**Product**
A bare frame for a 220 mm FPV racing quadcopter, sold as a kit.

**Who needs it**
Club pilots who fit their own motors, electronics, camera and battery. They crash often and repair at the field.

**Goals**
- Rotor diagonal 220 mm, for 5 inch (127 mm) propellers. Blades clear each other and the frame by at least 2 mm.
- One spare fits any broken corner. It is changed with hand tools, leaving the electronics and camera in place.
- Camera adjustable from level to at least 35° up, and held there in flight.

**Limits**
- At most 240 x 190 x 55 mm without propellers, for a backpack tray.
- At most 150 g with hardware and power distribution.

**Loads**
- 10 N peak thrust at each motor.
- Battery and action camera on top: 300 g together, at 6 g.
- Flight camera: 15 g.
- Hard landings on grass and tarmac.

**Must fit**
- Motors with 16 x 19 mm M3 or 12 x 16 mm M2 hole patterns.
- 36 mm square control boards with M3 holes on a 30.5 mm square.
- 26 and 32 mm square board cameras, with M2 holes on 22 and 28 mm squares. Lens holder 17 mm square, ears 26 mm across, barrel 14 mm.
- Video antenna socket, SMA bulkhead type, 1/4-36 thread.
- A 20 mm battery strap, for a pack on top or slung below.

**Power**
- From an 11.1 V pack to four speed controllers at 20 A continuous each.
- A fused 1 A feed for video gear.

**Business**
- 5,000 kits a year.
- Retail price USD 45, so factory cost should stay near USD 18.
- Processes and suppliers are open.

The designer's answer:

## What the propellers leave for the cage

The blades turn at the height of the body, so the rotor positions come first. In a square cross, 220 mm on the diagonal puts the rotors 155.6 mm apart. Less one 127 mm propeller, that leaves 28.6 mm between left and right discs. A 32 mm camera does not fit there.

I turn each arm to 38° from the cross axis. The rotors then stand 173.4 mm apart across and 135.4 mm along. The gaps are 46.4 mm for the body and 8.4 mm between front and rear blades. At 35° the front and rear discs would overlap (2 × 110 × sin 35° = 126.2 mm). A top plate 40 mm wide keeps 3.2 mm from each disc.

## Layout choices

| Question | Chosen | Alternative and why it loses |
|---|---|---|
| Arms | Four separate arms, 4 mm thick, on a 2 mm bottom plate | A one-piece cross needs a 212 x 169 x 4 mm blank, 143 cm³. Four arm blanks and the bottom plate need about 83 cm³. One broken arm would also scrap the whole cross |
| Arm material | Carbon-reinforced phenolic laminate | Aluminium of the same shape adds about 42 g and breaks the mass limit |
| Clamp over the arm roots | The power board itself | A separate clamp plate adds a cut piece and a layer to a kit with a tight cost aim |
| Cage height | 35 mm standoffs | 30 mm standoffs cannot pass an upright 32 mm camera board |

## An arm that bends at its clamp

Two M3 bolts hold each arm, 11 and 31 mm from the centre. The motor sits at 110 mm. The weakest loaded section is at the outer bolt hole, where 15.9 mm of width remains:

- Moment: 10 N × 79 mm = 790 N·mm.
- Stress: 790 ÷ (15.9 × 4² ÷ 6) = 19 MPa. Even plain phenolic sheet takes about 100 MPa.
- Outer bolt: 10 × 99 ÷ 20 = 50 N. Tightened to 0.8 N·m, it holds about 0.8 ÷ (0.2 × 0.003) = 1,300 N.

At 3 mm the arm would bend 2.4 times as far. At 5 mm the set gains about 13 g, which breaks the mass limit.

The two arms on one side load the centre with 2 × 10 × 86.7 = 1,734 N·mm. Board and bottom plate take this as a couple about 6 mm apart, 290 N each. At the holes of the inner nuts the board keeps 37.7 x 1.6 mm of section, so that is 5 MPa.

All four arms are one part. Two of them lie turned over, so one spare and one cutting program cover every corner.

## A clamp that must carry 80 A

The board is 1.6 mm FR4. The battery plus runs in the two inner layers and the minus on both faces. At 4 × 20 A the estimated loss is 2.8 W, still to be tested. Video gear gets its own 2 A fuse. Copper, pads and fuse aren't in the model yet, only the places of pads and fuse, and the ratings.

The cut carbon arms conduct, so a 0.25 mm polyester film covers the board's underside. All solder pads are on top, outside the lane where a 20 mm strap crosses.

## Holding the camera's angle

Two 1.5 mm side plates stand 32.5 mm apart, tabbed into the long plates. A carrier turns between them on M2 screws. A flat carrier would have no depth for a pivot thread beside the lens holder, so it is moulded, with brass inserts in 3 mm cheeks.

- Needed: 15 g at 10 mm from the axis gives 9 N·mm at 6 g.
- Available: at 0.1 N·m each screw clamps with about 250 N. Two faces at 1.35 mm mean radius and 0.2 friction hold 135 N·mm.

Lugs on the carrier meet the side plates' front notches at 0° and 40°. At 40° the top plate's edge is 7.5 mm from the lens axis, so a 14 mm barrel passes with 0.5 mm to spare.

## The deck under the battery

The longest span between standoffs is 69 mm. With 18 N at its middle the moment is 18 × 69 ÷ 4 = 310 N·mm. The narrowest section there has 18.6 mm of material, 2 mm thick, so the stress is 25 MPa.

Behind the battery, a small plate stands 2 mm above the deck. It surrounds the antenna connector and has slots for ties.

## A tray between nuts and pack

The outer nuts stand 3 mm below the bottom plate, where a slung pack lies. A foam pad alone squashes in a hard landing, and a steel nut that pierces a lithium pack can set it on fire. So a 2 mm tray lies on the four nuts, screwed to the middle four standoffs through 3 mm spacers. The strap passes its open ends. The screw heads begin 30 mm from the cross axis, clear of a pack up to 46 mm wide that lies across the frame.

- Moment, with 18 N spread over the 49 mm between nuts: 18 × 49 ÷ 8 = 110 N·mm.
- Stress, where two holes leave 33.6 mm of width: 110 ÷ (33.6 × 2² ÷ 6) = 5 MPa.

## Pieces and how they are made

At 5,000 kits a year, flat sheet on a router needs no shaped tooling. Inside corners are drawn for small cutters.

| Piece | Count | Material | Process |
|---|---|---|---|
| Arm, 4 mm | 4 | Phenolic laminate, carbon | Drilled and routed |
| Bottom plate, top plate and pack tray, 2 mm | 1 each | Same | Drilled and routed |
| Stack and antenna plate, 1.5 mm | 1 each | Same | Drilled and routed |
| Camera side plate, 1.5 mm | 2 | Same | Drilled and routed; reliefs beside the tabs |
| Camera carrier | 1 | PA6-GF30 | Injection moulded, a slide at each side |
| Power board, 1.6 mm | 1 | FR4 | Etched, drilled, routed |
| Board insulator, 0.25 mm | 1 | PET | Die cut, self-adhesive |

Bought parts are eight 35 mm aluminium standoffs, three 2 mm and four 3 mm spacers, steel M3 screws and press nuts, one M3 lock nut, M2 tilt screws, washers and inserts, and nylon posts, screws and nuts.

## Leads and boards

The kit has no cables. Controller leads solder to pads beside the outer bolts, and battery leads to pads at the board's right side. Nylon posts on the 30.5 mm square carry a shelf, then the buyer's control board. The shelf has strap and tie slots.

## Assembly, and an arm swap at the field

1. Press four nuts into the bottom plate and four into the power board. Stick the film to the board.
2. Lay the arms on the bottom plate, add the board and fit the eight bolts.
3. Fit the lower posts and standoffs, then the tray on its spacers from below, then the shelf and upper posts.
4. Join carrier and side plates, and push them into the bottom plate.
5. Join antenna plate and top plate, lower them on, drive the two tail screws and fit the last six.

To change an arm, the outer bolt comes out upward, beside the cage. The inner bolt and one nylon post screw come out downward, through holes in the tray. The nuts stay in their plates and the arm slides out. Its motor and controller leads must be freed too.

## Check against the brief

| Target | Verdict |
|---|---|
| 220 mm diagonal; 2 mm blade clearance | Met: 3.2 mm to the frame, 8.4 mm between blades |
| 240 x 190 x 55 mm | Met: 212 x 169 x 51 mm over arm tips and screw heads |
| 150 g | Not shown: 147 g without the board's copper, about 149 g with four layers of 0.035 mm, an estimate only 1 g inside the limit. A kit must be weighed before release; if it is over, the plates need larger windows. The tray with its spacers and longer screws takes 11 g |
| 10 N at each motor | Met on strength: 19 MPa in the arm against about 100, 5 MPa in the board against over 200 for FR4. Stiffness and vibration to be tested |
| 300 g on top at 6 g | Met on strength: 25 MPa in the deck against about 100 |
| Camera to 35° up, held | Met: stops at 0° and 40°. Holding in a crash to be tested |
| Motors, boards, cameras, antenna, strap | Met: slots for both motor patterns, though M2 heads need washers over the 3.2 mm width; posts on 30.5 mm; camera slots from 22 to 28 mm, windows 18 and 26.5 mm wide; a 6.5 mm hole for the 6.35 mm antenna thread; 23 mm strap slots below, and room round the deck between standoffs. The tray keeps a slung pack off the outer nuts, at 5 MPa under 18 N; how it stands a hard landing is to be tested |
| 4 × 20 A and fused 1 A | Not shown: copper, pads and fuse must be laid out and the temperature rise at 2.8 W worked out, then tested |
| One spare for any corner, electronics and camera in place | Met for the boards and camera; the arm's own motor and controller leads must be freed |
| Hard landings | Open: impact loads on arms, tray and standoffs to be worked out, then drop-tested |
| USD 18 factory cost | Not costed; the parts must be priced at 5,000 kits a year. One arm shape, small blanks, a board that is also the clamp, and stock hardware serve it |

Trade-offs I accept, with the tray still to be proved and the motor supply's fuse undecided:

- The tray adds cost and leaves only 3 g of mass free, before the board's copper. Four layers of 0.035 mm take about 2 g of that; layers of 0.07 mm would take about 4 g and break the limit. A slung pack still needs the buyer's foam pad, against the tray's edges. Before release, drop tests with a slung pack must prove the tray.
- The motor supply has no fuse. The pilot isolates it by pulling the battery plug, which doesn't stop a short in flight. Whether a fuse goes in the battery lead must be settled before release.
- The board is not rated for 4 × 30 A continuous, only for short bursts.
- Only 1.15 mm of web remains between the motor's shaft hole and the nearer screw slots.

design.py (build123d, millimetres) builds the pieces and their assembly, and ends with product, the parts list, where each made piece names the folder of its shop programs. Its other words: bodies: what moves as one, the first standing still; joins: how the copies of a body hold; joints: a tree, each at 0 in the pose drawn; holds_by: the pair that keeps a setting, or hand, or load; stops: copies that meet at the end of a range; order: each copy with the way it comes from, and how far; show: about six seconds of the product at work; part_of: the larger machine; carries: the load of its use; yearly: how many are made in a year; spec: the ratings, loads, sizes and flows of such a product; tools: tool points with their payload.

FILE: design.py
"""220 mm FPV quadcopter frame: four carbon arms clamped under a power board, and an open cage of two plates on eight standoffs."""
import math

from build123d import *


# x to the right, y toward the nose. An outline is a list of corners (x, y, radius); a half outline is mirrored about x = 0.

# ---- Sheet and holes
CARBON = "phenolic laminate"
ARM_T = 4
PLATE_T = 2
THIN_T = 1.5
BOARD_T = 1.6
FILM_T = 0.25  # self-adhesive polyester film on the power board's underside, which insulates it from the conductive arms
M3, M3_PITCH, M3_HOLE = 3, 0.5, 3.2
M2, M2_PITCH, M2_HOLE = 2, 0.4, 2.2
PRESS_HOLE = 4.2  # for an M3 broaching nut
RELIEF_R = 0.6  # corner relief beside a tab
LEAD_IN = 0.3  # chamfer on a tab's end

# ---- Arm: x along it from the centre of the cross
WHEELBASE = 220
MOTOR_R = WHEELBASE / 2
ARM_ANGLE = 38  # from the cross axis
ARM_ROOT_HALF = 12
ARM_GAP = 0.1  # from each root flank to the frame's centre planes
ARM_ROOT_R = 3
ARM_SIDE = [(42, 8.2, 100), (93.5, 8.2, 32), (111, 15.6, 12), (132.5, 4.2, 6)]  # waist, flare, pad, tip
INNER_BOLT, OUTER_BOLT = ARM_BOLTS = (11, 31)  # through bottom plate, arm and power board; the inner one goes in from below
SHAFT_HOLE = 7.5  # small enough to leave a web beside the nearer slots
TIP_HOLE, TIP_HOLE_AT = 7.5, 122.5
MOTOR_SLOTS = [(45, 13, 19), (135, 15, 20)]  # angle, and across the centres of a pair's inner and outer ends: the 16 x 19 M3 pattern of 22 mm stators and the 12 x 16 M2 of 18 mm ones
HEAD_HOLE = 6.2  # in arm, bottom plate and pack tray: a board post's screw goes in and out through it, and in the tray an inner bolt too

# ---- Cage
STANDOFF_D, STANDOFF_L = 5, 35  # a stock size
STANDOFF_X = 16.5
TAIL_Y, REAR_Y, FRONT_Y, NOSE_Y = STANDOFF_YS = (-77, -36, 33, 77)
STANDOFF_THREAD, STANDOFF_DRILLED = 8, 10  # M3 at both ends
TAP_DRILL = M3 - M3_PITCH
EDGE_BREAK = 0.3
CAMERA_BAY = 32.5
TAB_X = (CAMERA_BAY + THIN_T) / 2
TAB_L = 6.2
TAB_SLOT = (7, THIN_T + 0.2)  # a push fit: the tab's four corners bite into the slot's round ends
LOWER_TABS, UPPER_TABS = (44, 68.5), (42.5, 67.5)

# ---- Bottom plate
BOTTOM_HALF = 20.5
BOTTOM_TAIL = [(0, -83, 40), (20, -80, 4)]
BOTTOM_NOSE = [(BOTTOM_HALF, 81, 4), (0, 84, 40)]
LOBE_END, LOBE_HALF, LOBE_R = 39, 9, 3.5  # a lobe under each arm
LOBE_BLEND, WAIST_R = 10, 18.5
BOTTOM_CENTRE_WINDOWS = [
    [(9.5, -78, 2), (0, -61, 2.5)],
    [(0, -51.5, 2.5), (7.5, -38.5, 1.2)],
    [(11, 34, 1.5), (4, 45.5, 2)],
]
BOTTOM_SIDE_WINDOWS = [
    [(14, -75, 1.5), (14, -38, 1.5), (4, -56, 3)],
    [(11.7, 46.5, 2.2), (11.7, 63.5, 2.5), (7.5, 63.5, 2.5), (3.3, 55.5, 3), (8, 46.5, 2)],
]
STRAP_SLOT, STRAP_Y = (23, 3.5), 25
NOSE_SLOT, NOSE_SLOT_Y = (14, 3.2), 66.5
TIE_SLOT, TIE_SLOT_AT = (5.5, 2.2), (6, 75.5)

# ---- Pack tray, which lies on the outer nuts and keeps them from a pack slung below; the strap passes its open ends
TRAY_OUTLINE = [(12, -23, 2), (12, -40, 3), (20, -40, 4), (30, -23, 8), (30, 23, 8), (20, 37, 4), (12, 37, 3), (12, 23, 2)]

# ---- Top plate
TOP_HALF = 20  # 3 clear of a 5 inch propeller
TOP_OUTLINE = [(0, -83.5, 40), (TOP_HALF, -80.5, 3.5), (TOP_HALF, 80.7, 3.5), (14, 80.7, 3), (9.7, 69.3, 1.5), (0, 70.3, 40)]
BOSS_R, BOSS_BLEND = 5.5, 3  # swellings round the middle four screws
SMA_HOLE = 6.5  # for the video transmitter's SMA bulkhead socket, 1/4-36
TOP_CENTRE_WINDOWS = [
    [(0, -50.5, 2.5), (9.5, -34.3, 2.5)],
    [(9.7, -28, 2.2), (0, -9, 3)],
    [(0, 3.5, 3), (10, 24, 2.2)],
    [(9.3, 29.7, 2), (4.2, 40, 1.5)],
    [(0, 53, 2), (6, 66, 2)],
]
TOP_SIDE_WINDOWS = [
    [(13.5, -57.5, 2), (13.5, -41, 1.3), (11, -41, 1.3), (3.5, -57.5, 2)],
    [(14, -19.5, 1.5), (14, 14, 1.5), (10.8, 14, 1.5), (3, -2.5, 3), (10.8, -19.5, 1.5)],
    [(12, 39.7, 2), (12, 59, 2), (7.8, 59, 2), (3.8, 49.5, 3), (7.8, 39.7, 2)],
]

# ---- Antenna plate
ANTENNA_Y, ANTENNA_HOLE = -68.5, 10  # clears the SMA socket's nut and the antenna's plug, 8 across flats
ANTENNA_SCREW_Y = -53
ANTENNA_OUTLINE = [(0, -83.5, 40), (21, -80.5, 3.5), (17, -63, 30), (5.3, -54, 3), (4, -48, 4)]
TIE_SIDE_SLOT, TIE_SIDE_AT, TIE_SIDE_ANGLE = (6.5, 2.2), (6.3, -61), -28
TIE_REAR_SLOT, TIE_REAR_Y = (5.5, 2.2), -78.3
SPACER_D, SPACER_L = 6, 2

# ---- Power board, which clamps the arm roots
STACK = 30.5  # standard flight controller pattern
BOARD_LOBE_R = 7.5
BOARD_END = 22.5
BOARD_NOTCH, BOARD_NOTCH_R = (24.5, 5.5), 2
BOARD_CENTRE_HOLE = 1.6
BATTERY_PAD, BATTERY_AT = 7.5, (19.5, 5.5)  # at the right side, plus ahead of minus; all pads are on top and outside the strap's lane
ESC_PAD, ESC_SIDE_AT, ESC_END_AT = 4.5, (24.5, 11.8), (17.4, 21.5)  # one pole on each side of an outer bolt
VIDEO_PAD, VIDEO_AT, FUSE_X = 3, (-21.5, 3), -16.5  # at the left side, a fused tap for the video gear's thin leads
BOLT_KEEP_OUT, HOLE_KEEP_OUT, POST_KEEP_OUT = 9, 7, 5  # free of copper: on top round a steel head or nut, below that, and round a nylon screw
VOLTS, ESC_AMPS, VIDEO_AMPS, FUSE_AMPS = 11.1, 20, 1, 2  # continuous ratings

# ---- Stack plate and its nylon posts
STACK_PLATE, STACK_PLATE_R = 38, 3.5
STACK_WINDOW = [(0, 1.5, 1.2), (11, 12.5, 1.2)]
STACK_STRAP_SLOT, STACK_STRAP_X = (16, 3), 12.5
STACK_TIE_SLOT, STACK_TIE_AT = (3.5, 1.6), (7.5, 3.3)
POST_L, POST_STUD, POST_AF, POST_THREAD = 6, 6, 5.5, 5  # nylon in nylon: 1.5 d of thread is stronger than the stud

# ---- Camera side plate: x toward the nose, y up from the bottom plate
SIDE_REAR, SIDE_FRONT = 36.5, 73.5
NOTCH_LOW, NOTCH_HIGH = 67, 64.7  # the two upright edges of the front notch, which stop the carrier's lug
SIDE_FRONT_EDGE = [(SIDE_FRONT, 4, 1), (NOTCH_LOW, 11, 2), (NOTCH_LOW, 18, 2), (NOTCH_HIGH, 21, 2), (NOTCH_HIGH, 27, 3), (SIDE_FRONT, 32.5, 1)]
SIDE_REAR_EDGE = [(SIDE_REAR, 32.5, 1), (40, 27.5, 2), (40.3, 20.5, 1.5), (43.7, 19.5, 1.5), (43.7, 14, 2), (SIDE_REAR, 5, 1)]
SIDE_ARCH = [(50.5, 0, 0), (50.5, 9, 1), (59.5, 12, 1), (59.5, 0, 0)]  # between the feet
SIDE_SLITS = [(46.5, 21.7, 4.5, 130), (49.3, 24, 5, 112), (52.2, 27.5, 5.5, 102)]  # x, y, length, angle
SLIT_W = 1.2
PIVOT_Y, PIVOT_UP = 61.5, 18  # so far forward that at full tilt a 14 mm lens barrel passes the top plate's edge

# ---- Camera carrier: x across, y along the lens and z up, from the tilt axis
# A 26 or 32 mm board camera is screwed to the pads from behind. A cased 28 mm camera takes the carrier's place on the same pivot holes, with 2 mm spacers.
NYLON = "PA6-GF30"
TILT, TILT_MAX = 22, 40  # as set, and at the stop
CARRIER_T, CARRIER_EDGE = 2, CAMERA_BAY / 2
CAMERA_PATTERN = (22, 28)  # M2 corner screws of 26 and 32 mm board cameras
PAD_H, PAD_R = 1.5, CARRIER_EDGE - CAMERA_PATTERN[1] / 2  # the pads keep the board's solder joints off the carrier
HOLDER_WINDOW, EAR_WINDOW, WINDOW_R = 18, 8, 1  # pass an M12 lens holder: a base of 17 square, and ears up to 26 across
CHEEK_T, CHEEK_HALF, CHEEK_DRAFT = 3, 8.5, 1
PIVOT_BOSS_R = 3.2
LUG_Y, LUG_T, LUG_OUT, LUG_LOW = NOTCH_LOW - PIVOT_Y, 2, 1.3, -5  # the stop lug swings in the side plate's front notch

# ---- Screws and nuts
SHORT_L, MEDIUM_L, LONG_L, NYLON_L, TILT_L = 8, 10, 12, 6, 5
BUTTON = (5.7, 1.65, 2)  # ISO 7380 M3: head across, head high, key
PAN_M3, PAN_M2 = (5.6, 2.4), (4, 1.6)  # ISO 7045: head across, head high
NUT_M3 = (5.5, 2.4)  # ISO 4032: across flats, high
LOCK_COLLAR = (5.2, 4)  # ISO 10511 M3: collar across, whole height
PRESS_NUT_D, PRESS_NUT_H, PRESS_SHANK = 5.6, 3, 1.5  # M3 broaching nut for laminate; the knurl of its shank cuts its own splines and is left plain
INSERT_KNURL, INSERT_HOLE = 3.2, 2.8  # M2 heat-set insert, as long as the cheek is thick: across its knurl, and the moulded hole that it melts into
INSERT_D = 2.9  # the insert's knurls and the groove between them are left plain, at their mean diameter
WASHER_D, WASHER_T = 5, 0.3  # ISO 7089 M2

# ---- Levels: the frame stands on the heads of its four tray screws, and the outer bolts end inside their nuts
Z_TRAY = BUTTON[1]
Z_BOTTOM = Z_TRAY + PLATE_T + PRESS_NUT_H
Z_ARM = Z_BOTTOM + PLATE_T
Z_FILM = Z_ARM + ARM_T
Z_BOARD = Z_FILM + FILM_T
Z_POST = Z_BOARD + BOARD_T
Z_STACK = Z_POST + POST_L
Z_UPPER_POST = Z_STACK + THIN_T
Z_TOP = Z_ARM + STANDOFF_L
Z_DECK = Z_TOP + PLATE_T
Z_ANTENNA = Z_DECK + SPACER_L
Z_PIVOT = Z_ARM + PIVOT_UP

QUARTERS = [(1, 1), (-1, 1), (-1, -1), (1, -1)]


def turned(x, y, angle):
    c, s = math.cos(math.radians(angle)), math.sin(math.radians(angle))
    return x * c - y * s, x * s + y * c


def on_arm(along, across=0):
    """A place on the front right arm, in the frame's x and y."""
    return turned(along, across, ARM_ANGLE)


def four(x, y):
    return [(sx * x, sy * y) for sx, sy in QUARTERS]


def pair(x, y):
    return [(-x, y), (x, y)]


def mirrored(half):
    return half + [(-x, y, r) for x, y, r in reversed(half) if x]


INNER_PLACES, OUTER_PLACES = four(*on_arm(INNER_BOLT)), four(*on_arm(OUTER_BOLT))
BOLT_PLACES = INNER_PLACES + OUTER_PLACES
POST_PLACES = four(STACK / 2, STACK / 2)
STANDOFF_PLACES = [p for y in STANDOFF_YS for p in pair(STANDOFF_X, y)]
ANTENNA_PLACES = [*pair(STANDOFF_X, TAIL_Y), (0, ANTENNA_SCREW_Y)]
TRAY_PLACES = [p for y in (REAR_Y, FRONT_Y) for p in pair(STANDOFF_X, y)]


def rounded(corners):
    """A polygon with a radius of its own at each corner."""
    with BuildSketch() as shape:
        Polygon(*[(x, y) for x, y, _ in corners], align=None)
        for x, y, r in corners:
            if r:
                fillet(shape.vertices().sort_by_distance((x, y, 0))[0], r)
    return shape.sketch


def truss(centre_windows, side_windows):
    """The windows of a long plate, alike left and right."""
    with BuildSketch() as windows:
        for corners in side_windows:
            add(rounded(corners))
        mirror(about=Plane.YZ)
        for half in centre_windows:
            add(rounded(mirrored(half)))
    return windows.sketch


def tab(width, length):
    """A tab that stands up from y = 0, with a lead-in at its end."""
    with BuildSketch() as shape:
        Rectangle(width, length, align=(Align.CENTER, Align.MIN))
        chamfer(shape.vertices().group_by(Axis.Y)[-1], LEAD_IN)
    return shape.sketch


def make_arm():
    flank = (ARM_ROOT_HALF - ARM_GAP) / math.cos(math.radians(ARM_ANGLE)), (ARM_ROOT_HALF - ARM_GAP) / math.sin(math.radians(ARM_ANGLE))
    root = [(ARM_GAP, flank[0], 1), (ARM_GAP, ARM_GAP, ARM_ROOT_R), (flank[1], ARM_GAP, 1)]  # the four roots nest at the centre
    outline = [(*turned(x, y, -ARM_ANGLE), r) for x, y, r in root] + [(x, -y, r) for x, y, r in ARM_SIDE] + ARM_SIDE[::-1]
    with BuildPart() as arm:
        extrude(rounded(outline), amount=ARM_T, dir=(0, 0, 1))
        with BuildSketch():
            with Locations((MOTOR_R, 0)):
                Circle(SHAFT_HOLE / 2)
                for angle, near, far in MOTOR_SLOTS:
                    with PolarLocations((near + far) / 4, 2, start_angle=angle):
                        SlotCenterToCenter((far - near) / 2, M3_HOLE)
            with Locations((TIP_HOLE_AT, 0)):
                Circle(TIP_HOLE / 2)
            with Locations(turned(STACK / 2, STACK / 2, -ARM_ANGLE)):
                Circle(HEAD_HOLE / 2)
        extrude(amount=ARM_T, mode=Mode.SUBTRACT)
        with Locations(*[(along, 0) for along in ARM_BOLTS]):
            Hole(M3_HOLE / 2)
    return arm.part


def make_bottom_plate():
    slope, rise = math.tan(math.radians(ARM_ANGLE)), LOBE_HALF / math.cos(math.radians(ARM_ANGLE))
    end_x, end_y = on_arm(LOBE_END)
    lobe = [(*on_arm(LOBE_END, -LOBE_HALF), LOBE_R), (BOTTOM_HALF, end_y + (end_x - BOTTOM_HALF) / slope, LOBE_BLEND)]
    half = BOTTOM_TAIL + [(x, -y, r) for x, y, r in reversed(lobe)] + [(rise / slope, 0, WAIST_R)] + lobe + BOTTOM_NOSE
    with BuildPart() as plate:
        extrude(rounded(mirrored(half)), amount=PLATE_T, dir=(0, 0, 1))
        extrude(truss(BOTTOM_CENTRE_WINDOWS, BOTTOM_SIDE_WINDOWS), amount=PLATE_T, dir=(0, 0, 1), mode=Mode.SUBTRACT)
        with BuildSketch():
            with Locations((0, -STRAP_Y), (0, STRAP_Y)):
                SlotOverall(*STRAP_SLOT)
            with Locations((0, NOSE_SLOT_Y)):
                SlotOverall(*NOSE_SLOT, rotation=90)
            with Locations(*pair(*TIE_SLOT_AT)):
                SlotOverall(*TIE_SLOT, rotation=90)
            with Locations(*[p for y in LOWER_TABS for p in pair(TAB_X, y)]):
                SlotOverall(*TAB_SLOT, rotation=90)
            with Locations(*POST_PLACES):
                Circle(HEAD_HOLE / 2)
        extrude(amount=PLATE_T, mode=Mode.SUBTRACT)
        with Locations(*INNER_PLACES, *STANDOFF_PLACES):
            Hole(M3_HOLE / 2)
        with Locations(*OUTER_PLACES):
            Hole(PRESS_HOLE / 2)
    return plate.part


def make_pack_tray():
    with BuildPart() as tray:
        extrude(rounded(mirrored(TRAY_OUTLINE)), amount=PLATE_T, dir=(0, 0, 1))
        with Locations(*INNER_PLACES, *POST_PLACES):
            Hole(HEAD_HOLE / 2)
        with Locations(*TRAY_PLACES):
            Hole(M3_HOLE / 2)
    return tray.part


def make_top_plate():
    bosses = [p for y in (REAR_Y, FRONT_Y) for p in pair(STANDOFF_X, y)]
    with BuildPart() as plate:
        with BuildSketch() as outline:
            add(rounded(mirrored(TOP_OUTLINE)))
            with Locations(*bosses):
                Circle(BOSS_R)
            fillet([v for v in outline.vertices() if any(abs(math.dist((v.X, v.Y), p) - BOSS_R) < 0.01 for p in bosses) and abs(abs(v.X) - TOP_HALF) < 0.01], BOSS_BLEND)
        extrude(amount=PLATE_T)
        extrude(truss(TOP_CENTRE_WINDOWS, TOP_SIDE_WINDOWS), amount=PLATE_T, dir=(0, 0, 1), mode=Mode.SUBTRACT)
        with BuildSketch():
            with Locations(*[p for y in UPPER_TABS for p in pair(TAB_X, y)]):
                SlotOverall(*TAB_SLOT, rotation=90)
            with Locations((0, ANTENNA_Y)):
                Circle(SMA_HOLE / 2)
        extrude(amount=PLATE_T, mode=Mode.SUBTRACT)
        with Locations(*STANDOFF_PLACES, (0, ANTENNA_SCREW_Y)):
            Hole(M3_HOLE / 2)
    return plate.part


def make_antenna_plate():
    with BuildPart() as plate:
        extrude(rounded(mirrored(ANTENNA_OUTLINE)), amount=THIN_T, dir=(0, 0, 1))
        with BuildSketch():
            with Locations(TIE_SIDE_AT):
                SlotOverall(*TIE_SIDE_SLOT, rotation=TIE_SIDE_ANGLE)
            mirror(about=Plane.YZ)
            with Locations((0, TIE_REAR_Y)):
                SlotOverall(*TIE_REAR_SLOT, rotation=90)
            with Locations((0, ANTENNA_Y)):
                Circle(ANTENNA_HOLE / 2)
        extrude(amount=THIN_T, mode=Mode.SUBTRACT)
        with Locations(*ANTENNA_PLACES):
            Hole(M3_HOLE / 2)
    return plate.part


def board_outline():
    """The cross of the power board and of its insulator."""
    x, y = on_arm(OUTER_BOLT)
    end_r = (x**2 + (y - BOARD_END) ** 2 - BOARD_LOBE_R**2) / (2 * (BOARD_LOBE_R + y - BOARD_END))  # the hollow end touches both lobes
    lobe, notch, end = Vector(x, y), Vector(*BOARD_NOTCH), Vector(0, BOARD_END + end_r)
    way = lobe - notch
    flank_end = notch + way.normalized().rotate(Axis.Z, -math.degrees(math.asin(BOARD_LOBE_R / way.length))) * math.sqrt(way.length**2 - BOARD_LOBE_R**2)
    end_start = lobe + (end - lobe).normalized() * BOARD_LOBE_R
    with BuildSketch() as outline:
        with BuildLine():
            Polyline((0, BOARD_END), (0, 0), (notch.X, 0), notch, flank_end)
            ThreePointArc(flank_end, on_arm(OUTER_BOLT + BOARD_LOBE_R), end_start)
            TangentArc((0, BOARD_END), end_start, tangent=(1, 0))
        make_face()
        fillet(outline.vertices().sort_by_distance(notch)[0], BOARD_NOTCH_R)
        mirror(about=Plane.YZ)
        mirror(about=Plane.XZ)
    return outline.sketch


def make_power_board():
    with BuildPart() as board:
        extrude(board_outline(), amount=BOARD_T, dir=(0, 0, 1))
        with Locations(*OUTER_PLACES, *POST_PLACES):
            Hole(M3_HOLE / 2)
        with Locations(*INNER_PLACES):
            Hole(PRESS_HOLE / 2)
        Hole(BOARD_CENTRE_HOLE / 2)
    return board.part


def make_board_insulator():
    with BuildPart() as film:
        extrude(board_outline(), amount=FILM_T, dir=(0, 0, 1))
        with Locations(*BOLT_PLACES, *POST_PLACES):
            Hole(M3_HOLE / 2)
    return film.part


def make_stack_plate():
    with BuildPart() as plate:
        with BuildSketch():
            RectangleRounded(STACK_PLATE, STACK_PLATE, STACK_PLATE_R)
        extrude(amount=THIN_T)
        with BuildSketch():
            add(rounded(mirrored(STACK_WINDOW)))
            mirror(about=Plane.XZ)
            with Locations(*pair(STACK_STRAP_X, 0)):
                SlotOverall(*STACK_STRAP_SLOT, rotation=90)
            with Locations(*four(*STACK_TIE_AT)):
                SlotOverall(*STACK_TIE_SLOT, rotation=90)
        extrude(amount=THIN_T, mode=Mode.SUBTRACT)
        with Locations(*POST_PLACES):
            Hole(M3_HOLE / 2)
    return plate.part


def make_camera_side_plate():
    outline = [(SIDE_REAR, 0, 0), *SIDE_ARCH, (SIDE_FRONT, 0, 0), *SIDE_FRONT_EDGE, (SIDE_FRONT, STANDOFF_L, 0), (SIDE_REAR, STANDOFF_L, 0), *SIDE_REAR_EDGE]
    tabs = [Location((x, 0), 180) for x in LOWER_TABS] + [Location((x, STANDOFF_L)) for x in UPPER_TABS]
    with BuildPart() as plate:
        with BuildSketch():
            add(rounded(outline))
            with Locations(*tabs):
                add(tab(TAB_L, PLATE_T))
                with Locations(*pair(TAB_L / 2 + RELIEF_R, 0)):
                    Circle(RELIEF_R, mode=Mode.SUBTRACT)
            for x, y, length, angle in SIDE_SLITS:
                with Locations((x, y)):
                    SlotOverall(length, SLIT_W, rotation=angle, mode=Mode.SUBTRACT)
        extrude(amount=THIN_T)
        with Locations((PIVOT_Y, PIVOT_UP)):
            Hole(M2_HOLE / 2)
    return plate.part


def make_camera_carrier():
    near, far = (side / math.sqrt(2) for side in CAMERA_PATTERN)
    inside, front = CARRIER_EDGE - CHEEK_T, LUG_Y + LUG_T
    lean = front * math.tan(math.radians(CHEEK_DRAFT))
    # Upright, the lug's back lies on the notch's lower edge; at full tilt its top corner meets the upper one.
    lug_high = (LUG_Y * math.cos(math.radians(TILT_MAX)) - (NOTCH_HIGH - PIVOT_Y)) / math.sin(math.radians(TILT_MAX))
    with BuildPart() as carrier:
        with BuildSketch(Plane.YZ):  # cheeks
            Polygon((0, -CHEEK_HALF), (LUG_Y, LUG_LOW), (front, LUG_LOW), (front, lug_high), (LUG_Y, lug_high), (0, CHEEK_HALF), align=None)
            Circle(PIVOT_BOSS_R)
        extrude(amount=CARRIER_EDGE, both=True)
        with BuildSketch():
            Polygon(*pair(inside, -PIVOT_BOSS_R), (inside, 0), *reversed(pair(inside + lean, front)), (-inside, 0), align=None)
        extrude(amount=CHEEK_HALF, both=True, mode=Mode.SUBTRACT)
        with BuildSketch(Plane.XZ):  # frame
            RectangleRounded(CAMERA_BAY, CAMERA_BAY, PAD_R)
            RectangleRounded(HOLDER_WINDOW, HOLDER_WINDOW, WINDOW_R, mode=Mode.SUBTRACT)
            RectangleRounded(2 * inside, EAR_WINDOW, WINDOW_R, mode=Mode.SUBTRACT)
        extrude(amount=CARRIER_T)
        with BuildSketch(Plane.XZ.offset(CARRIER_T)):  # pads
            with PolarLocations((near + far) / 2, 4, start_angle=45):
                SlotCenterToCenter(far - near, 2 * PAD_R)
        extrude(amount=PAD_H)
        with BuildSketch(Plane.XZ):
            with PolarLocations((near + far) / 2, 4, start_angle=45):
                SlotCenterToCenter(far - near, M2_HOLE)
        extrude(amount=CARRIER_T + PAD_H, mode=Mode.SUBTRACT)
        with BuildSketch(Plane.YZ.offset(CARRIER_EDGE), Plane.YZ.offset(-CARRIER_EDGE - LUG_OUT)):  # stop lugs
            with Locations((LUG_Y, LUG_LOW)):
                Rectangle(LUG_T, lug_high - LUG_LOW, align=Align.MIN)
        extrude(amount=LUG_OUT)
        with BuildSketch(Plane.YZ):
            Circle(INSERT_HOLE / 2)
        extrude(amount=CARRIER_EDGE, both=True, mode=Mode.SUBTRACT)
    return carrier.part


# ---- Bought parts
UP, DOWN = (Align.CENTER, Align.CENTER, Align.MIN), (Align.CENTER, Align.CENTER, Align.MAX)


def make_standoff():
    point = TAP_DRILL / 2 / math.tan(math.radians(59))
    with BuildPart() as standoff:
        with BuildSketch(Plane.XZ):
            Polygon((0, STANDOFF_L / 2), (0, STANDOFF_DRILLED + point), (TAP_DRILL / 2, STANDOFF_DRILLED), (TAP_DRILL / 2, STANDOFF_THREAD), (M3 / 2, STANDOFF_THREAD),
                    (M3 / 2, 0), (STANDOFF_D / 2 - EDGE_BREAK, 0), (STANDOFF_D / 2, EDGE_BREAK), (STANDOFF_D / 2, STANDOFF_L / 2), align=None)
        revolve(axis=Axis.Z)
        mirror(about=Plane.XY.offset(STANDOFF_L / 2))
    return standoff.part


def make_spacer(length):
    with BuildPart() as spacer:
        with BuildSketch():
            Circle(SPACER_D / 2)
        extrude(amount=length)
        chamfer(spacer.edges().group_by(Axis.Z)[-1], EDGE_BREAK)
        Hole(M3_HOLE / 2)
    return spacer.part


def make_button_screw(length):
    d, high, key = BUTTON
    with BuildPart() as screw:
        with BuildSketch(Plane.XZ):
            with BuildLine():
                Polyline((0.7 * key, high), (0, high), (0, 0), (d / 2, 0), (d / 2, 0.25))
                RadiusArc((d / 2, 0.25), (0.7 * key, high), -d / 2)
            make_face()
        revolve(axis=Axis.Z)
        Cylinder(M3 / 2, length, align=DOWN)
        chamfer(screw.edges().group_by(Axis.Z)[0], 0.7 * M3_PITCH)
        with BuildSketch(Plane.XY.offset(high)):
            RegularPolygon(key / 2, 6, major_radius=False)
        extrude(amount=-0.7 * high, mode=Mode.SUBTRACT)
    return screw.part


def make_pan_screw(d, pitch, head, length):
    across, high = head
    with BuildPart() as screw:
        Cylinder(across / 2, high, align=UP)
        fillet(screw.edges().group_by(Axis.Z)[-1], high / 2)
        Cylinder(d / 2, length, align=DOWN)
        chamfer(screw.edges().group_by(Axis.Z)[0], 0.7 * pitch)
        with BuildSketch(Plane.XY.offset(high)):
            Rectangle(d, d / 4)
            Rectangle(d / 4, d)
        extrude(amount=-0.6 * high, mode=Mode.SUBTRACT)
    return screw.part


def make_tilt_washer():
    with BuildPart() as washer:
        Cylinder(WASHER_D / 2, WASHER_T, align=UP)
        Hole(M2_HOLE / 2)
    return washer.part


def make_tilt_nut():
    with BuildPart() as insert:
        Cylinder(INSERT_D / 2, CHEEK_T, align=DOWN)
        Hole(M2 / 2)
    return insert.part


def make_press_nut():
    with BuildPart() as nut:
        Cylinder(PRESS_NUT_D / 2, PRESS_NUT_H, align=UP)
        chamfer(nut.edges().group_by(Axis.Z)[-1], EDGE_BREAK)
        Cylinder(PRESS_HOLE / 2, PRESS_SHANK, align=DOWN)
        Hole(M3 / 2)
    return nut.part


def hexagon(flats, high):
    """A hexagon bar with turned ends."""
    with BuildPart() as bar:
        Cylinder(0.59 * flats, high, align=UP)
        chamfer(bar.edges().filter_by(GeomType.CIRCLE), 0.08 * flats)
        with BuildSketch():
            RegularPolygon(flats / 2, 6, major_radius=False)
        extrude(amount=high, mode=Mode.INTERSECT)
    return bar.part


def make_nut(d, size):
    with BuildPart() as nut:
        add(hexagon(*size))
        Hole(d / 2)
    return nut.part


def make_lock_nut():
    d, high = LOCK_COLLAR
    with BuildPart() as nut:
        add(hexagon(*NUT_M3))
        Cylinder(d / 2, high, align=UP)
        fillet(nut.edges().group_by(Axis.Z)[-1], 0.5)
        Hole(M3 / 2)
    return nut.part


def make_nylon_post():
    with BuildPart() as post:
        add(hexagon(POST_AF, POST_L))
        Cylinder(M3 / 2, POST_L + POST_STUD, align=UP)
        chamfer(post.edges().group_by(Axis.Z)[-1], 0.6 * M3_PITCH)
        Cylinder(M3 / 2, POST_THREAD, align=UP, mode=Mode.SUBTRACT)
    return post.part


if __name__ == "__main__":
    arm, standoff, side_plate = make_arm(), make_standoff(), make_camera_side_plate()
    spacer, tray_spacer = make_spacer(SPACER_L), make_spacer(PRESS_NUT_H)
    short_screw, long_screw = make_button_screw(SHORT_L), make_button_screw(LONG_L)
    arm_bolt, press_nut = make_button_screw(MEDIUM_L), make_press_nut()
    post, nylon_screw, nylon_nut = make_nylon_post(), make_pan_screw(M3, M3_PITCH, PAN_M3, NYLON_L), make_nut(M3, NUT_M3)
    tilt_screw, tilt_washer, tilt_nut = make_pan_screw(M2, M2_PITCH, PAN_M2, TILT_L), make_tilt_washer(), make_tilt_nut()
    over = Rotation(180, 0, 0)
    carrier_place = Location((0, PIVOT_Y, Z_PIVOT), (TILT, 0, 0))
    tilt_ends = [carrier_place * Rotation(0, side * 90, 0) for side in (-1, 1)]
    assembly = Compound(children=[
        Location((0, 0, Z_BOTTOM)) * make_bottom_plate(),  # Bottom plate-1
        Location((0, 0, Z_ARM), (0, 0, ARM_ANGLE)) * arm,  # Arm-1
        Location((0, 0, Z_FILM), (0, 0, 180 - ARM_ANGLE)) * over * arm,  # Arm-2
        Location((0, 0, Z_ARM), (0, 0, 180 + ARM_ANGLE)) * arm,  # Arm-3
        Location((0, 0, Z_FILM), (0, 0, -ARM_ANGLE)) * over * arm,  # Arm-4
        Location((0, 0, Z_FILM)) * make_board_insulator(),  # Board insulator-1
        Location((0, 0, Z_BOARD)) * make_power_board(),  # Power board-1
        *[Location((x, y, Z_POST)) * arm_bolt for x, y in OUTER_PLACES],  # Outer bolt
        *[Location((x, y, Z_BOTTOM)) * over * press_nut for x, y in OUTER_PLACES],  # Outer nut
        *[Location((x, y, Z_BOTTOM)) * over * arm_bolt for x, y in INNER_PLACES],  # Inner bolt
        *[Location((x, y, Z_POST)) * press_nut for x, y in INNER_PLACES],  # Inner nut
        *[Location((x, y, Z_FILM)) * over * nylon_screw for x, y in POST_PLACES],  # Post screw
        *[Location((x, y, z)) * post for z in (Z_POST, Z_UPPER_POST) for x, y in POST_PLACES],  # Board post
        Location((0, 0, Z_STACK)) * make_stack_plate(),  # Stack plate-1
        *[Location((x, y, Z_UPPER_POST + POST_L)) * nylon_nut for x, y in POST_PLACES],  # Post nut
        *[Location((x, y, Z_ARM)) * standoff for x, y in STANDOFF_PLACES],  # Standoff
        *[Location((x, y, Z_BOTTOM)) * over * short_screw for x, y in STANDOFF_PLACES if (x, y) not in TRAY_PLACES],  # Lower screw
        *[Location((x, y, Z_TRAY + PLATE_T)) * tray_spacer for x, y in TRAY_PLACES],  # Tray spacer
        Location((0, 0, Z_TRAY)) * make_pack_tray(),  # Pack tray-1
        *[Location((x, y, Z_TRAY)) * over * long_screw for x, y in TRAY_PLACES],  # Tray screw
        *[Location(Plane.YZ.offset(x - THIN_T / 2)) * Location((0, Z_ARM)) * side_plate for x in (-TAB_X, TAB_X)],  # Camera side plate
        carrier_place * make_camera_carrier(),  # Camera carrier-1
        *[end * Location((0, 0, CARRIER_EDGE)) * tilt_nut for end in tilt_ends],  # Tilt nut
        *[end * Location((0, 0, TAB_X + THIN_T / 2)) * tilt_washer for end in tilt_ends],  # Tilt washer
        *[end * Location((0, 0, TAB_X + THIN_T / 2 + WASHER_T)) * tilt_screw for end in tilt_ends],  # Tilt screw
        Location((0, 0, Z_TOP)) * make_top_plate(),  # Top plate-1
        *[Location((x, y, Z_DECK)) * short_screw for x, y in STANDOFF_PLACES if y != TAIL_Y],  # Upper screw
        *[Location((x, y, Z_DECK)) * spacer for x, y in ANTENNA_PLACES],  # Antenna spacer
        Location((0, 0, Z_ANTENNA)) * make_antenna_plate(),  # Antenna plate-1
        *[Location((x, y, Z_ANTENNA + THIN_T)) * long_screw for x, y in pair(STANDOFF_X, TAIL_Y)],  # Tail screw
        Location((0, ANTENNA_SCREW_Y, Z_ANTENNA + THIN_T)) * long_screw,  # Antenna screw-1
        Location((0, ANTENNA_SCREW_Y, Z_TOP)) * over * make_lock_nut(),  # Antenna nut-1
    ])


def copies(name, first, last):
    return [f"{name}-{n}" for n in range(first, last + 1)]


def thread(male, start, end, d=M3, pitch=M3_PITCH):
    return {"male": male, "d": d, "pitch": pitch, "from": [0, 0, start], "to": [0, 0, end]}


def put(names, way, travel):
    return {"put": names, "from": list(way), "travel": travel}


ABOVE, BELOW, LEFT, RIGHT = (0, 0, 1), (0, 0, -1), (-1, 0, 0), (1, 0, 0)
CARBON_LOOK, BOARD_LOOK = "#6c6f6e plastic", "#5a5d5c plastic"
PURPLE, BLACK_STEEL, BLACK_NYLON = "#c070f0 anodised aluminium", "blackened steel", "black plastic"
THRUST = 10  # N, the arms' load: a 2205 motor and 5 inch propeller in a burst on 4 cells at 30 A; 7 N on 3 cells at 20 A
ARM_BOLT = {"bought": f"button head socket screw M3 x {MEDIUM_L} with nylon thread lock patch", "material": "steel", "finish": BLACK_STEEL, "grams": 0.75,
            "threads": [thread(True, 0, -MEDIUM_L)]}
PRESS_NUT = {"bought": f"knurled broaching press nut M3 x {PRESS_NUT_H} for laminate, hole {PRESS_HOLE}", "material": "steel", "finish": BLACK_STEEL, "grams": 0.49,
             "threads": [thread(False, -PRESS_SHANK, PRESS_NUT_H)]}

# The kit is sold without motors, propellers, controllers, camera, battery or leads, so it has no drives and no cables.
# The copper loses 2.8 W at its continuous 4 x 20 A. A 4-cell burst of 4 x 30 A loses 6.2 W and warms the board by 9 K in its 10 s.
# The pack is strapped to the top plate. Slung under the frame by the strap slots, it lies against the pack tray, with the buyer's foam pad between.
# An arm slides out with the cage and the stack in place: its outer bolt comes out upward, its inner bolt and the post screw downward through the pack tray's holes, and the nuts stay in their plates.
product = {
    "name": "220 mm FPV quadcopter frame",
    "yearly": 5000,
    "part_of": "FPV racing quadcopter",
    "pieces": {
        "Bottom plate": {"folder": "bottom_plate", "material": CARBON, "finish": CARBON_LOOK},
        "Pack tray": {"folder": "pack_tray", "material": CARBON, "finish": CARBON_LOOK},
        "Arm": {"folder": "arm", "material": CARBON, "finish": CARBON_LOOK},
        "Top plate": {"folder": "top_plate", "material": CARBON, "finish": CARBON_LOOK},
        "Antenna plate": {"folder": "antenna_plate", "material": CARBON, "finish": CARBON_LOOK},
        "Stack plate": {"folder": "stack_plate", "material": CARBON, "finish": CARBON_LOOK},
        "Camera side plate": {"folder": "camera_side_plate", "material": CARBON, "finish": CARBON_LOOK},
        "Camera carrier": {"folder": "camera_carrier", "material": NYLON, "finish": BLACK_NYLON},
        "Power board": {"folder": "power_board", "material": "FR4", "finish": BOARD_LOOK},
        "Board insulator": {"folder": "board_insulator", "material": "PET", "finish": BLACK_NYLON},
        "Standoff": {"bought": f"round aluminium standoff M3 x {STANDOFF_L}, female-female, outside {STANDOFF_D}, anodised", "material": "aluminium 6061-T6", "finish": PURPLE,
                     "grams": 1.5, "threads": [thread(False, 0, STANDOFF_THREAD), thread(False, STANDOFF_L, STANDOFF_L - STANDOFF_THREAD)]},
        "Antenna spacer": {"bought": f"aluminium round spacer M3 x {SPACER_L}, plain, outside {SPACER_D}, anodised", "material": "aluminium 6061-T6", "finish": PURPLE, "grams": 0.11},
        "Tray spacer": {"bought": f"aluminium round spacer M3 x {PRESS_NUT_H}, plain, outside {SPACER_D}, anodised", "material": "aluminium 6061-T6", "finish": PURPLE, "grams": 0.16},
        "Outer bolt": ARM_BOLT,
        "Inner bolt": ARM_BOLT,
        "Antenna screw": {"bought": f"ISO7380 M3x{LONG_L}", "finish": BLACK_STEEL},
        # Tail, tray, lower and upper screws go into the standoffs with medium threadlocker, which is not drawn
        "Tray screw": {"bought": f"ISO7380 M3x{LONG_L}", "finish": BLACK_STEEL},
        "Tail screw": {"bought": f"ISO7380 M3x{LONG_L}", "finish": BLACK_STEEL},
        "Lower screw": {"bought": f"ISO7380 M3x{SHORT_L}", "finish": BLACK_STEEL},
        "Upper screw": {"bought": f"ISO7380 M3x{SHORT_L}", "finish": BLACK_STEEL},
        "Outer nut": PRESS_NUT,
        "Inner nut": PRESS_NUT,
        "Antenna nut": {"bought": "ISO10511 M3", "finish": BLACK_STEEL},
        "Tilt screw": {"bought": f"pan head screw M2 x {TILT_L} with nylon thread lock patch", "material": "steel", "finish": BLACK_STEEL, "grams": 0.25,
                       "threads": [thread(True, 0, -TILT_L, M2, M2_PITCH)]},
        "Tilt nut": {"bought": f"knurled brass heat-set insert M2 x {CHEEK_T}, outside {INSERT_KNURL}", "material": "brass", "finish": "brass", "grams": 0.1,
                     "threads": [thread(False, 0, -CHEEK_T, M2, M2_PITCH)]},
        "Tilt washer": {"bought": "ISO7089 M2", "finish": BLACK_STEEL},
        "Board post": {"bought": "male-female hexagon standoff M3 x 6 + 6, 5.5 across flats, nylon", "material": "PA6", "finish": BLACK_NYLON, "grams": 0.19,
                       "threads": [thread(False, 0, POST_THREAD), thread(True, POST_L, POST_L + POST_STUD)]},
        "Post screw": {"bought": f"nylon pan head screw M3 x {NYLON_L}", "material": "PA6", "finish": BLACK_NYLON, "grams": 0.1, "threads": [thread(True, 0, -NYLON_L)]},
        "Post nut": {"bought": "nylon hexagon nut M3", "material": "PA6", "finish": BLACK_NYLON, "grams": 0.05, "threads": [thread(False, 0, NUT_M3[1])]},
    },
    "bodies": {
        "frame": ["Bottom plate-1"],
        "camera carrier": ["Camera carrier-1", *copies("Tilt nut", 1, 2), *copies("Tilt screw", 1, 2), *copies("Tilt washer", 1, 2)],
    },
    "joins": [["Board insulator-1", "Power board-1", "glue"],
              *[[nut, "Bottom plate-1", "press"] for nut in copies("Outer nut", 1, 4)],
              *[[nut, "Power board-1", "press"] for nut in copies("Inner nut", 1, 4)],
              *[[nut, "Camera carrier-1", "press"] for nut in copies("Tilt nut", 1, 2)]],
    # The carrier turns on the two tilt screws and is set by hand with them eased; at 0.1 N m they clamp each side plate between washer and insert.
    "joints": [{"name": "camera tilt", "type": "hinge", "on": "frame", "moves": "camera carrier", "at": [0, PIVOT_Y, Z_PIVOT], "axis": [1, 0, 0],
                "range": [-TILT, TILT_MAX - TILT], "holds_by": ["Camera carrier-1", "Camera side plate-1"]}],
    "stops": [{"joint": "camera tilt", "at": at, "between": ["Camera carrier-1", "Camera side plate-1"]} for at in (-TILT, TILT_MAX - TILT)],
    "tools": [{"on": "Camera carrier-1", "at": [0, PIVOT_Y, Z_PIVOT], "payload_kg": 0.015},  # the flight camera
              {"on": "Top plate-1", "at": [0, 0, Z_DECK], "payload_kg": 0.3}],  # battery and action camera
    "carries": [{"on": ["Top plate-1"], "newtons": 18}],  # battery and action camera at 6 g
    "order": [
        put(["Bottom plate-1"], ABOVE, 10),
        put(copies("Outer nut", 1, 4), BELOW, 10),
        *[put([name], ABOVE, 10) for name in copies("Arm", 1, 4)],
        {"group": "clamp", "steps": [
            put(["Power board-1"], ABOVE, 10),
            put(copies("Inner nut", 1, 4), ABOVE, 10),
            put(["Board insulator-1"], BELOW, 10)]},
        put(["@clamp"], ABOVE, 10),
        put(copies("Outer bolt", 1, 4), ABOVE, 20),
        put(copies("Inner bolt", 1, 4), BELOW, 20),
        put(copies("Board post", 1, 4), ABOVE, 10),
        put(copies("Post screw", 1, 4), BELOW, 20),
        put(copies("Standoff", 1, 8), ABOVE, 25),
        put(copies("Lower screw", 1, 4), BELOW, 15),
        put(copies("Tray spacer", 1, 4), BELOW, 10),
        put(["Pack tray-1"], BELOW, 10),
        put(copies("Tray screw", 1, 4), BELOW, 20),
        put(["Stack plate-1"], ABOVE, 30),
        put(copies("Board post", 5, 8), ABOVE, 30),
        put(copies("Post nut", 1, 4), ABOVE, 20),
        {"group": "camera mount", "steps": [
            put(["Camera carrier-1"], ABOVE, 10),
            put(["Tilt nut-1"], LEFT, 10),
            put(["Tilt nut-2"], RIGHT, 10),
            put(["Camera side plate-1"], LEFT, 10),
            put(["Camera side plate-2"], RIGHT, 10),
            put(["Tilt washer-1"], LEFT, 10),
            put(["Tilt washer-2"], RIGHT, 10),
            put(["Tilt screw-1"], LEFT, 10),
            put(["Tilt screw-2"], RIGHT, 10)]},
        put(["@camera mount"], ABOVE, 45),
        {"group": "deck", "steps": [
            put(["Top plate-1"], ABOVE, 10),
            put(copies("Antenna spacer", 1, 3), ABOVE, 10),
            put(["Antenna plate-1"], ABOVE, 10),
            put(["Antenna screw-1", *copies("Tail screw", 1, 2)], ABOVE, 15),
            put(["Antenna nut-1"], BELOW, 10)]},
        put(["@deck"], ABOVE, 20),
        put(copies("Upper screw", 1, 6), ABOVE, 20),
    ],
    "show": [
        {"move": {"camera tilt": -TILT}, "seconds": 1.5},
        {"move": {"camera tilt": TILT_MAX - TILT}, "seconds": 3},
        {"move": {"camera tilt": 0}, "seconds": 1.5},
    ],
    "spec": {
        "grams": 147,
        "mates": [["Stack plate-1", f"holes {STACK}"]],
        "loads": [{"on": f"Arm-{n}", "newtons": THRUST, "way": [0, 0, 1], "at": [x, y, Z_FILM]} for n, (x, y) in enumerate(four(*on_arm(MOTOR_R)), 1)],
    },
}
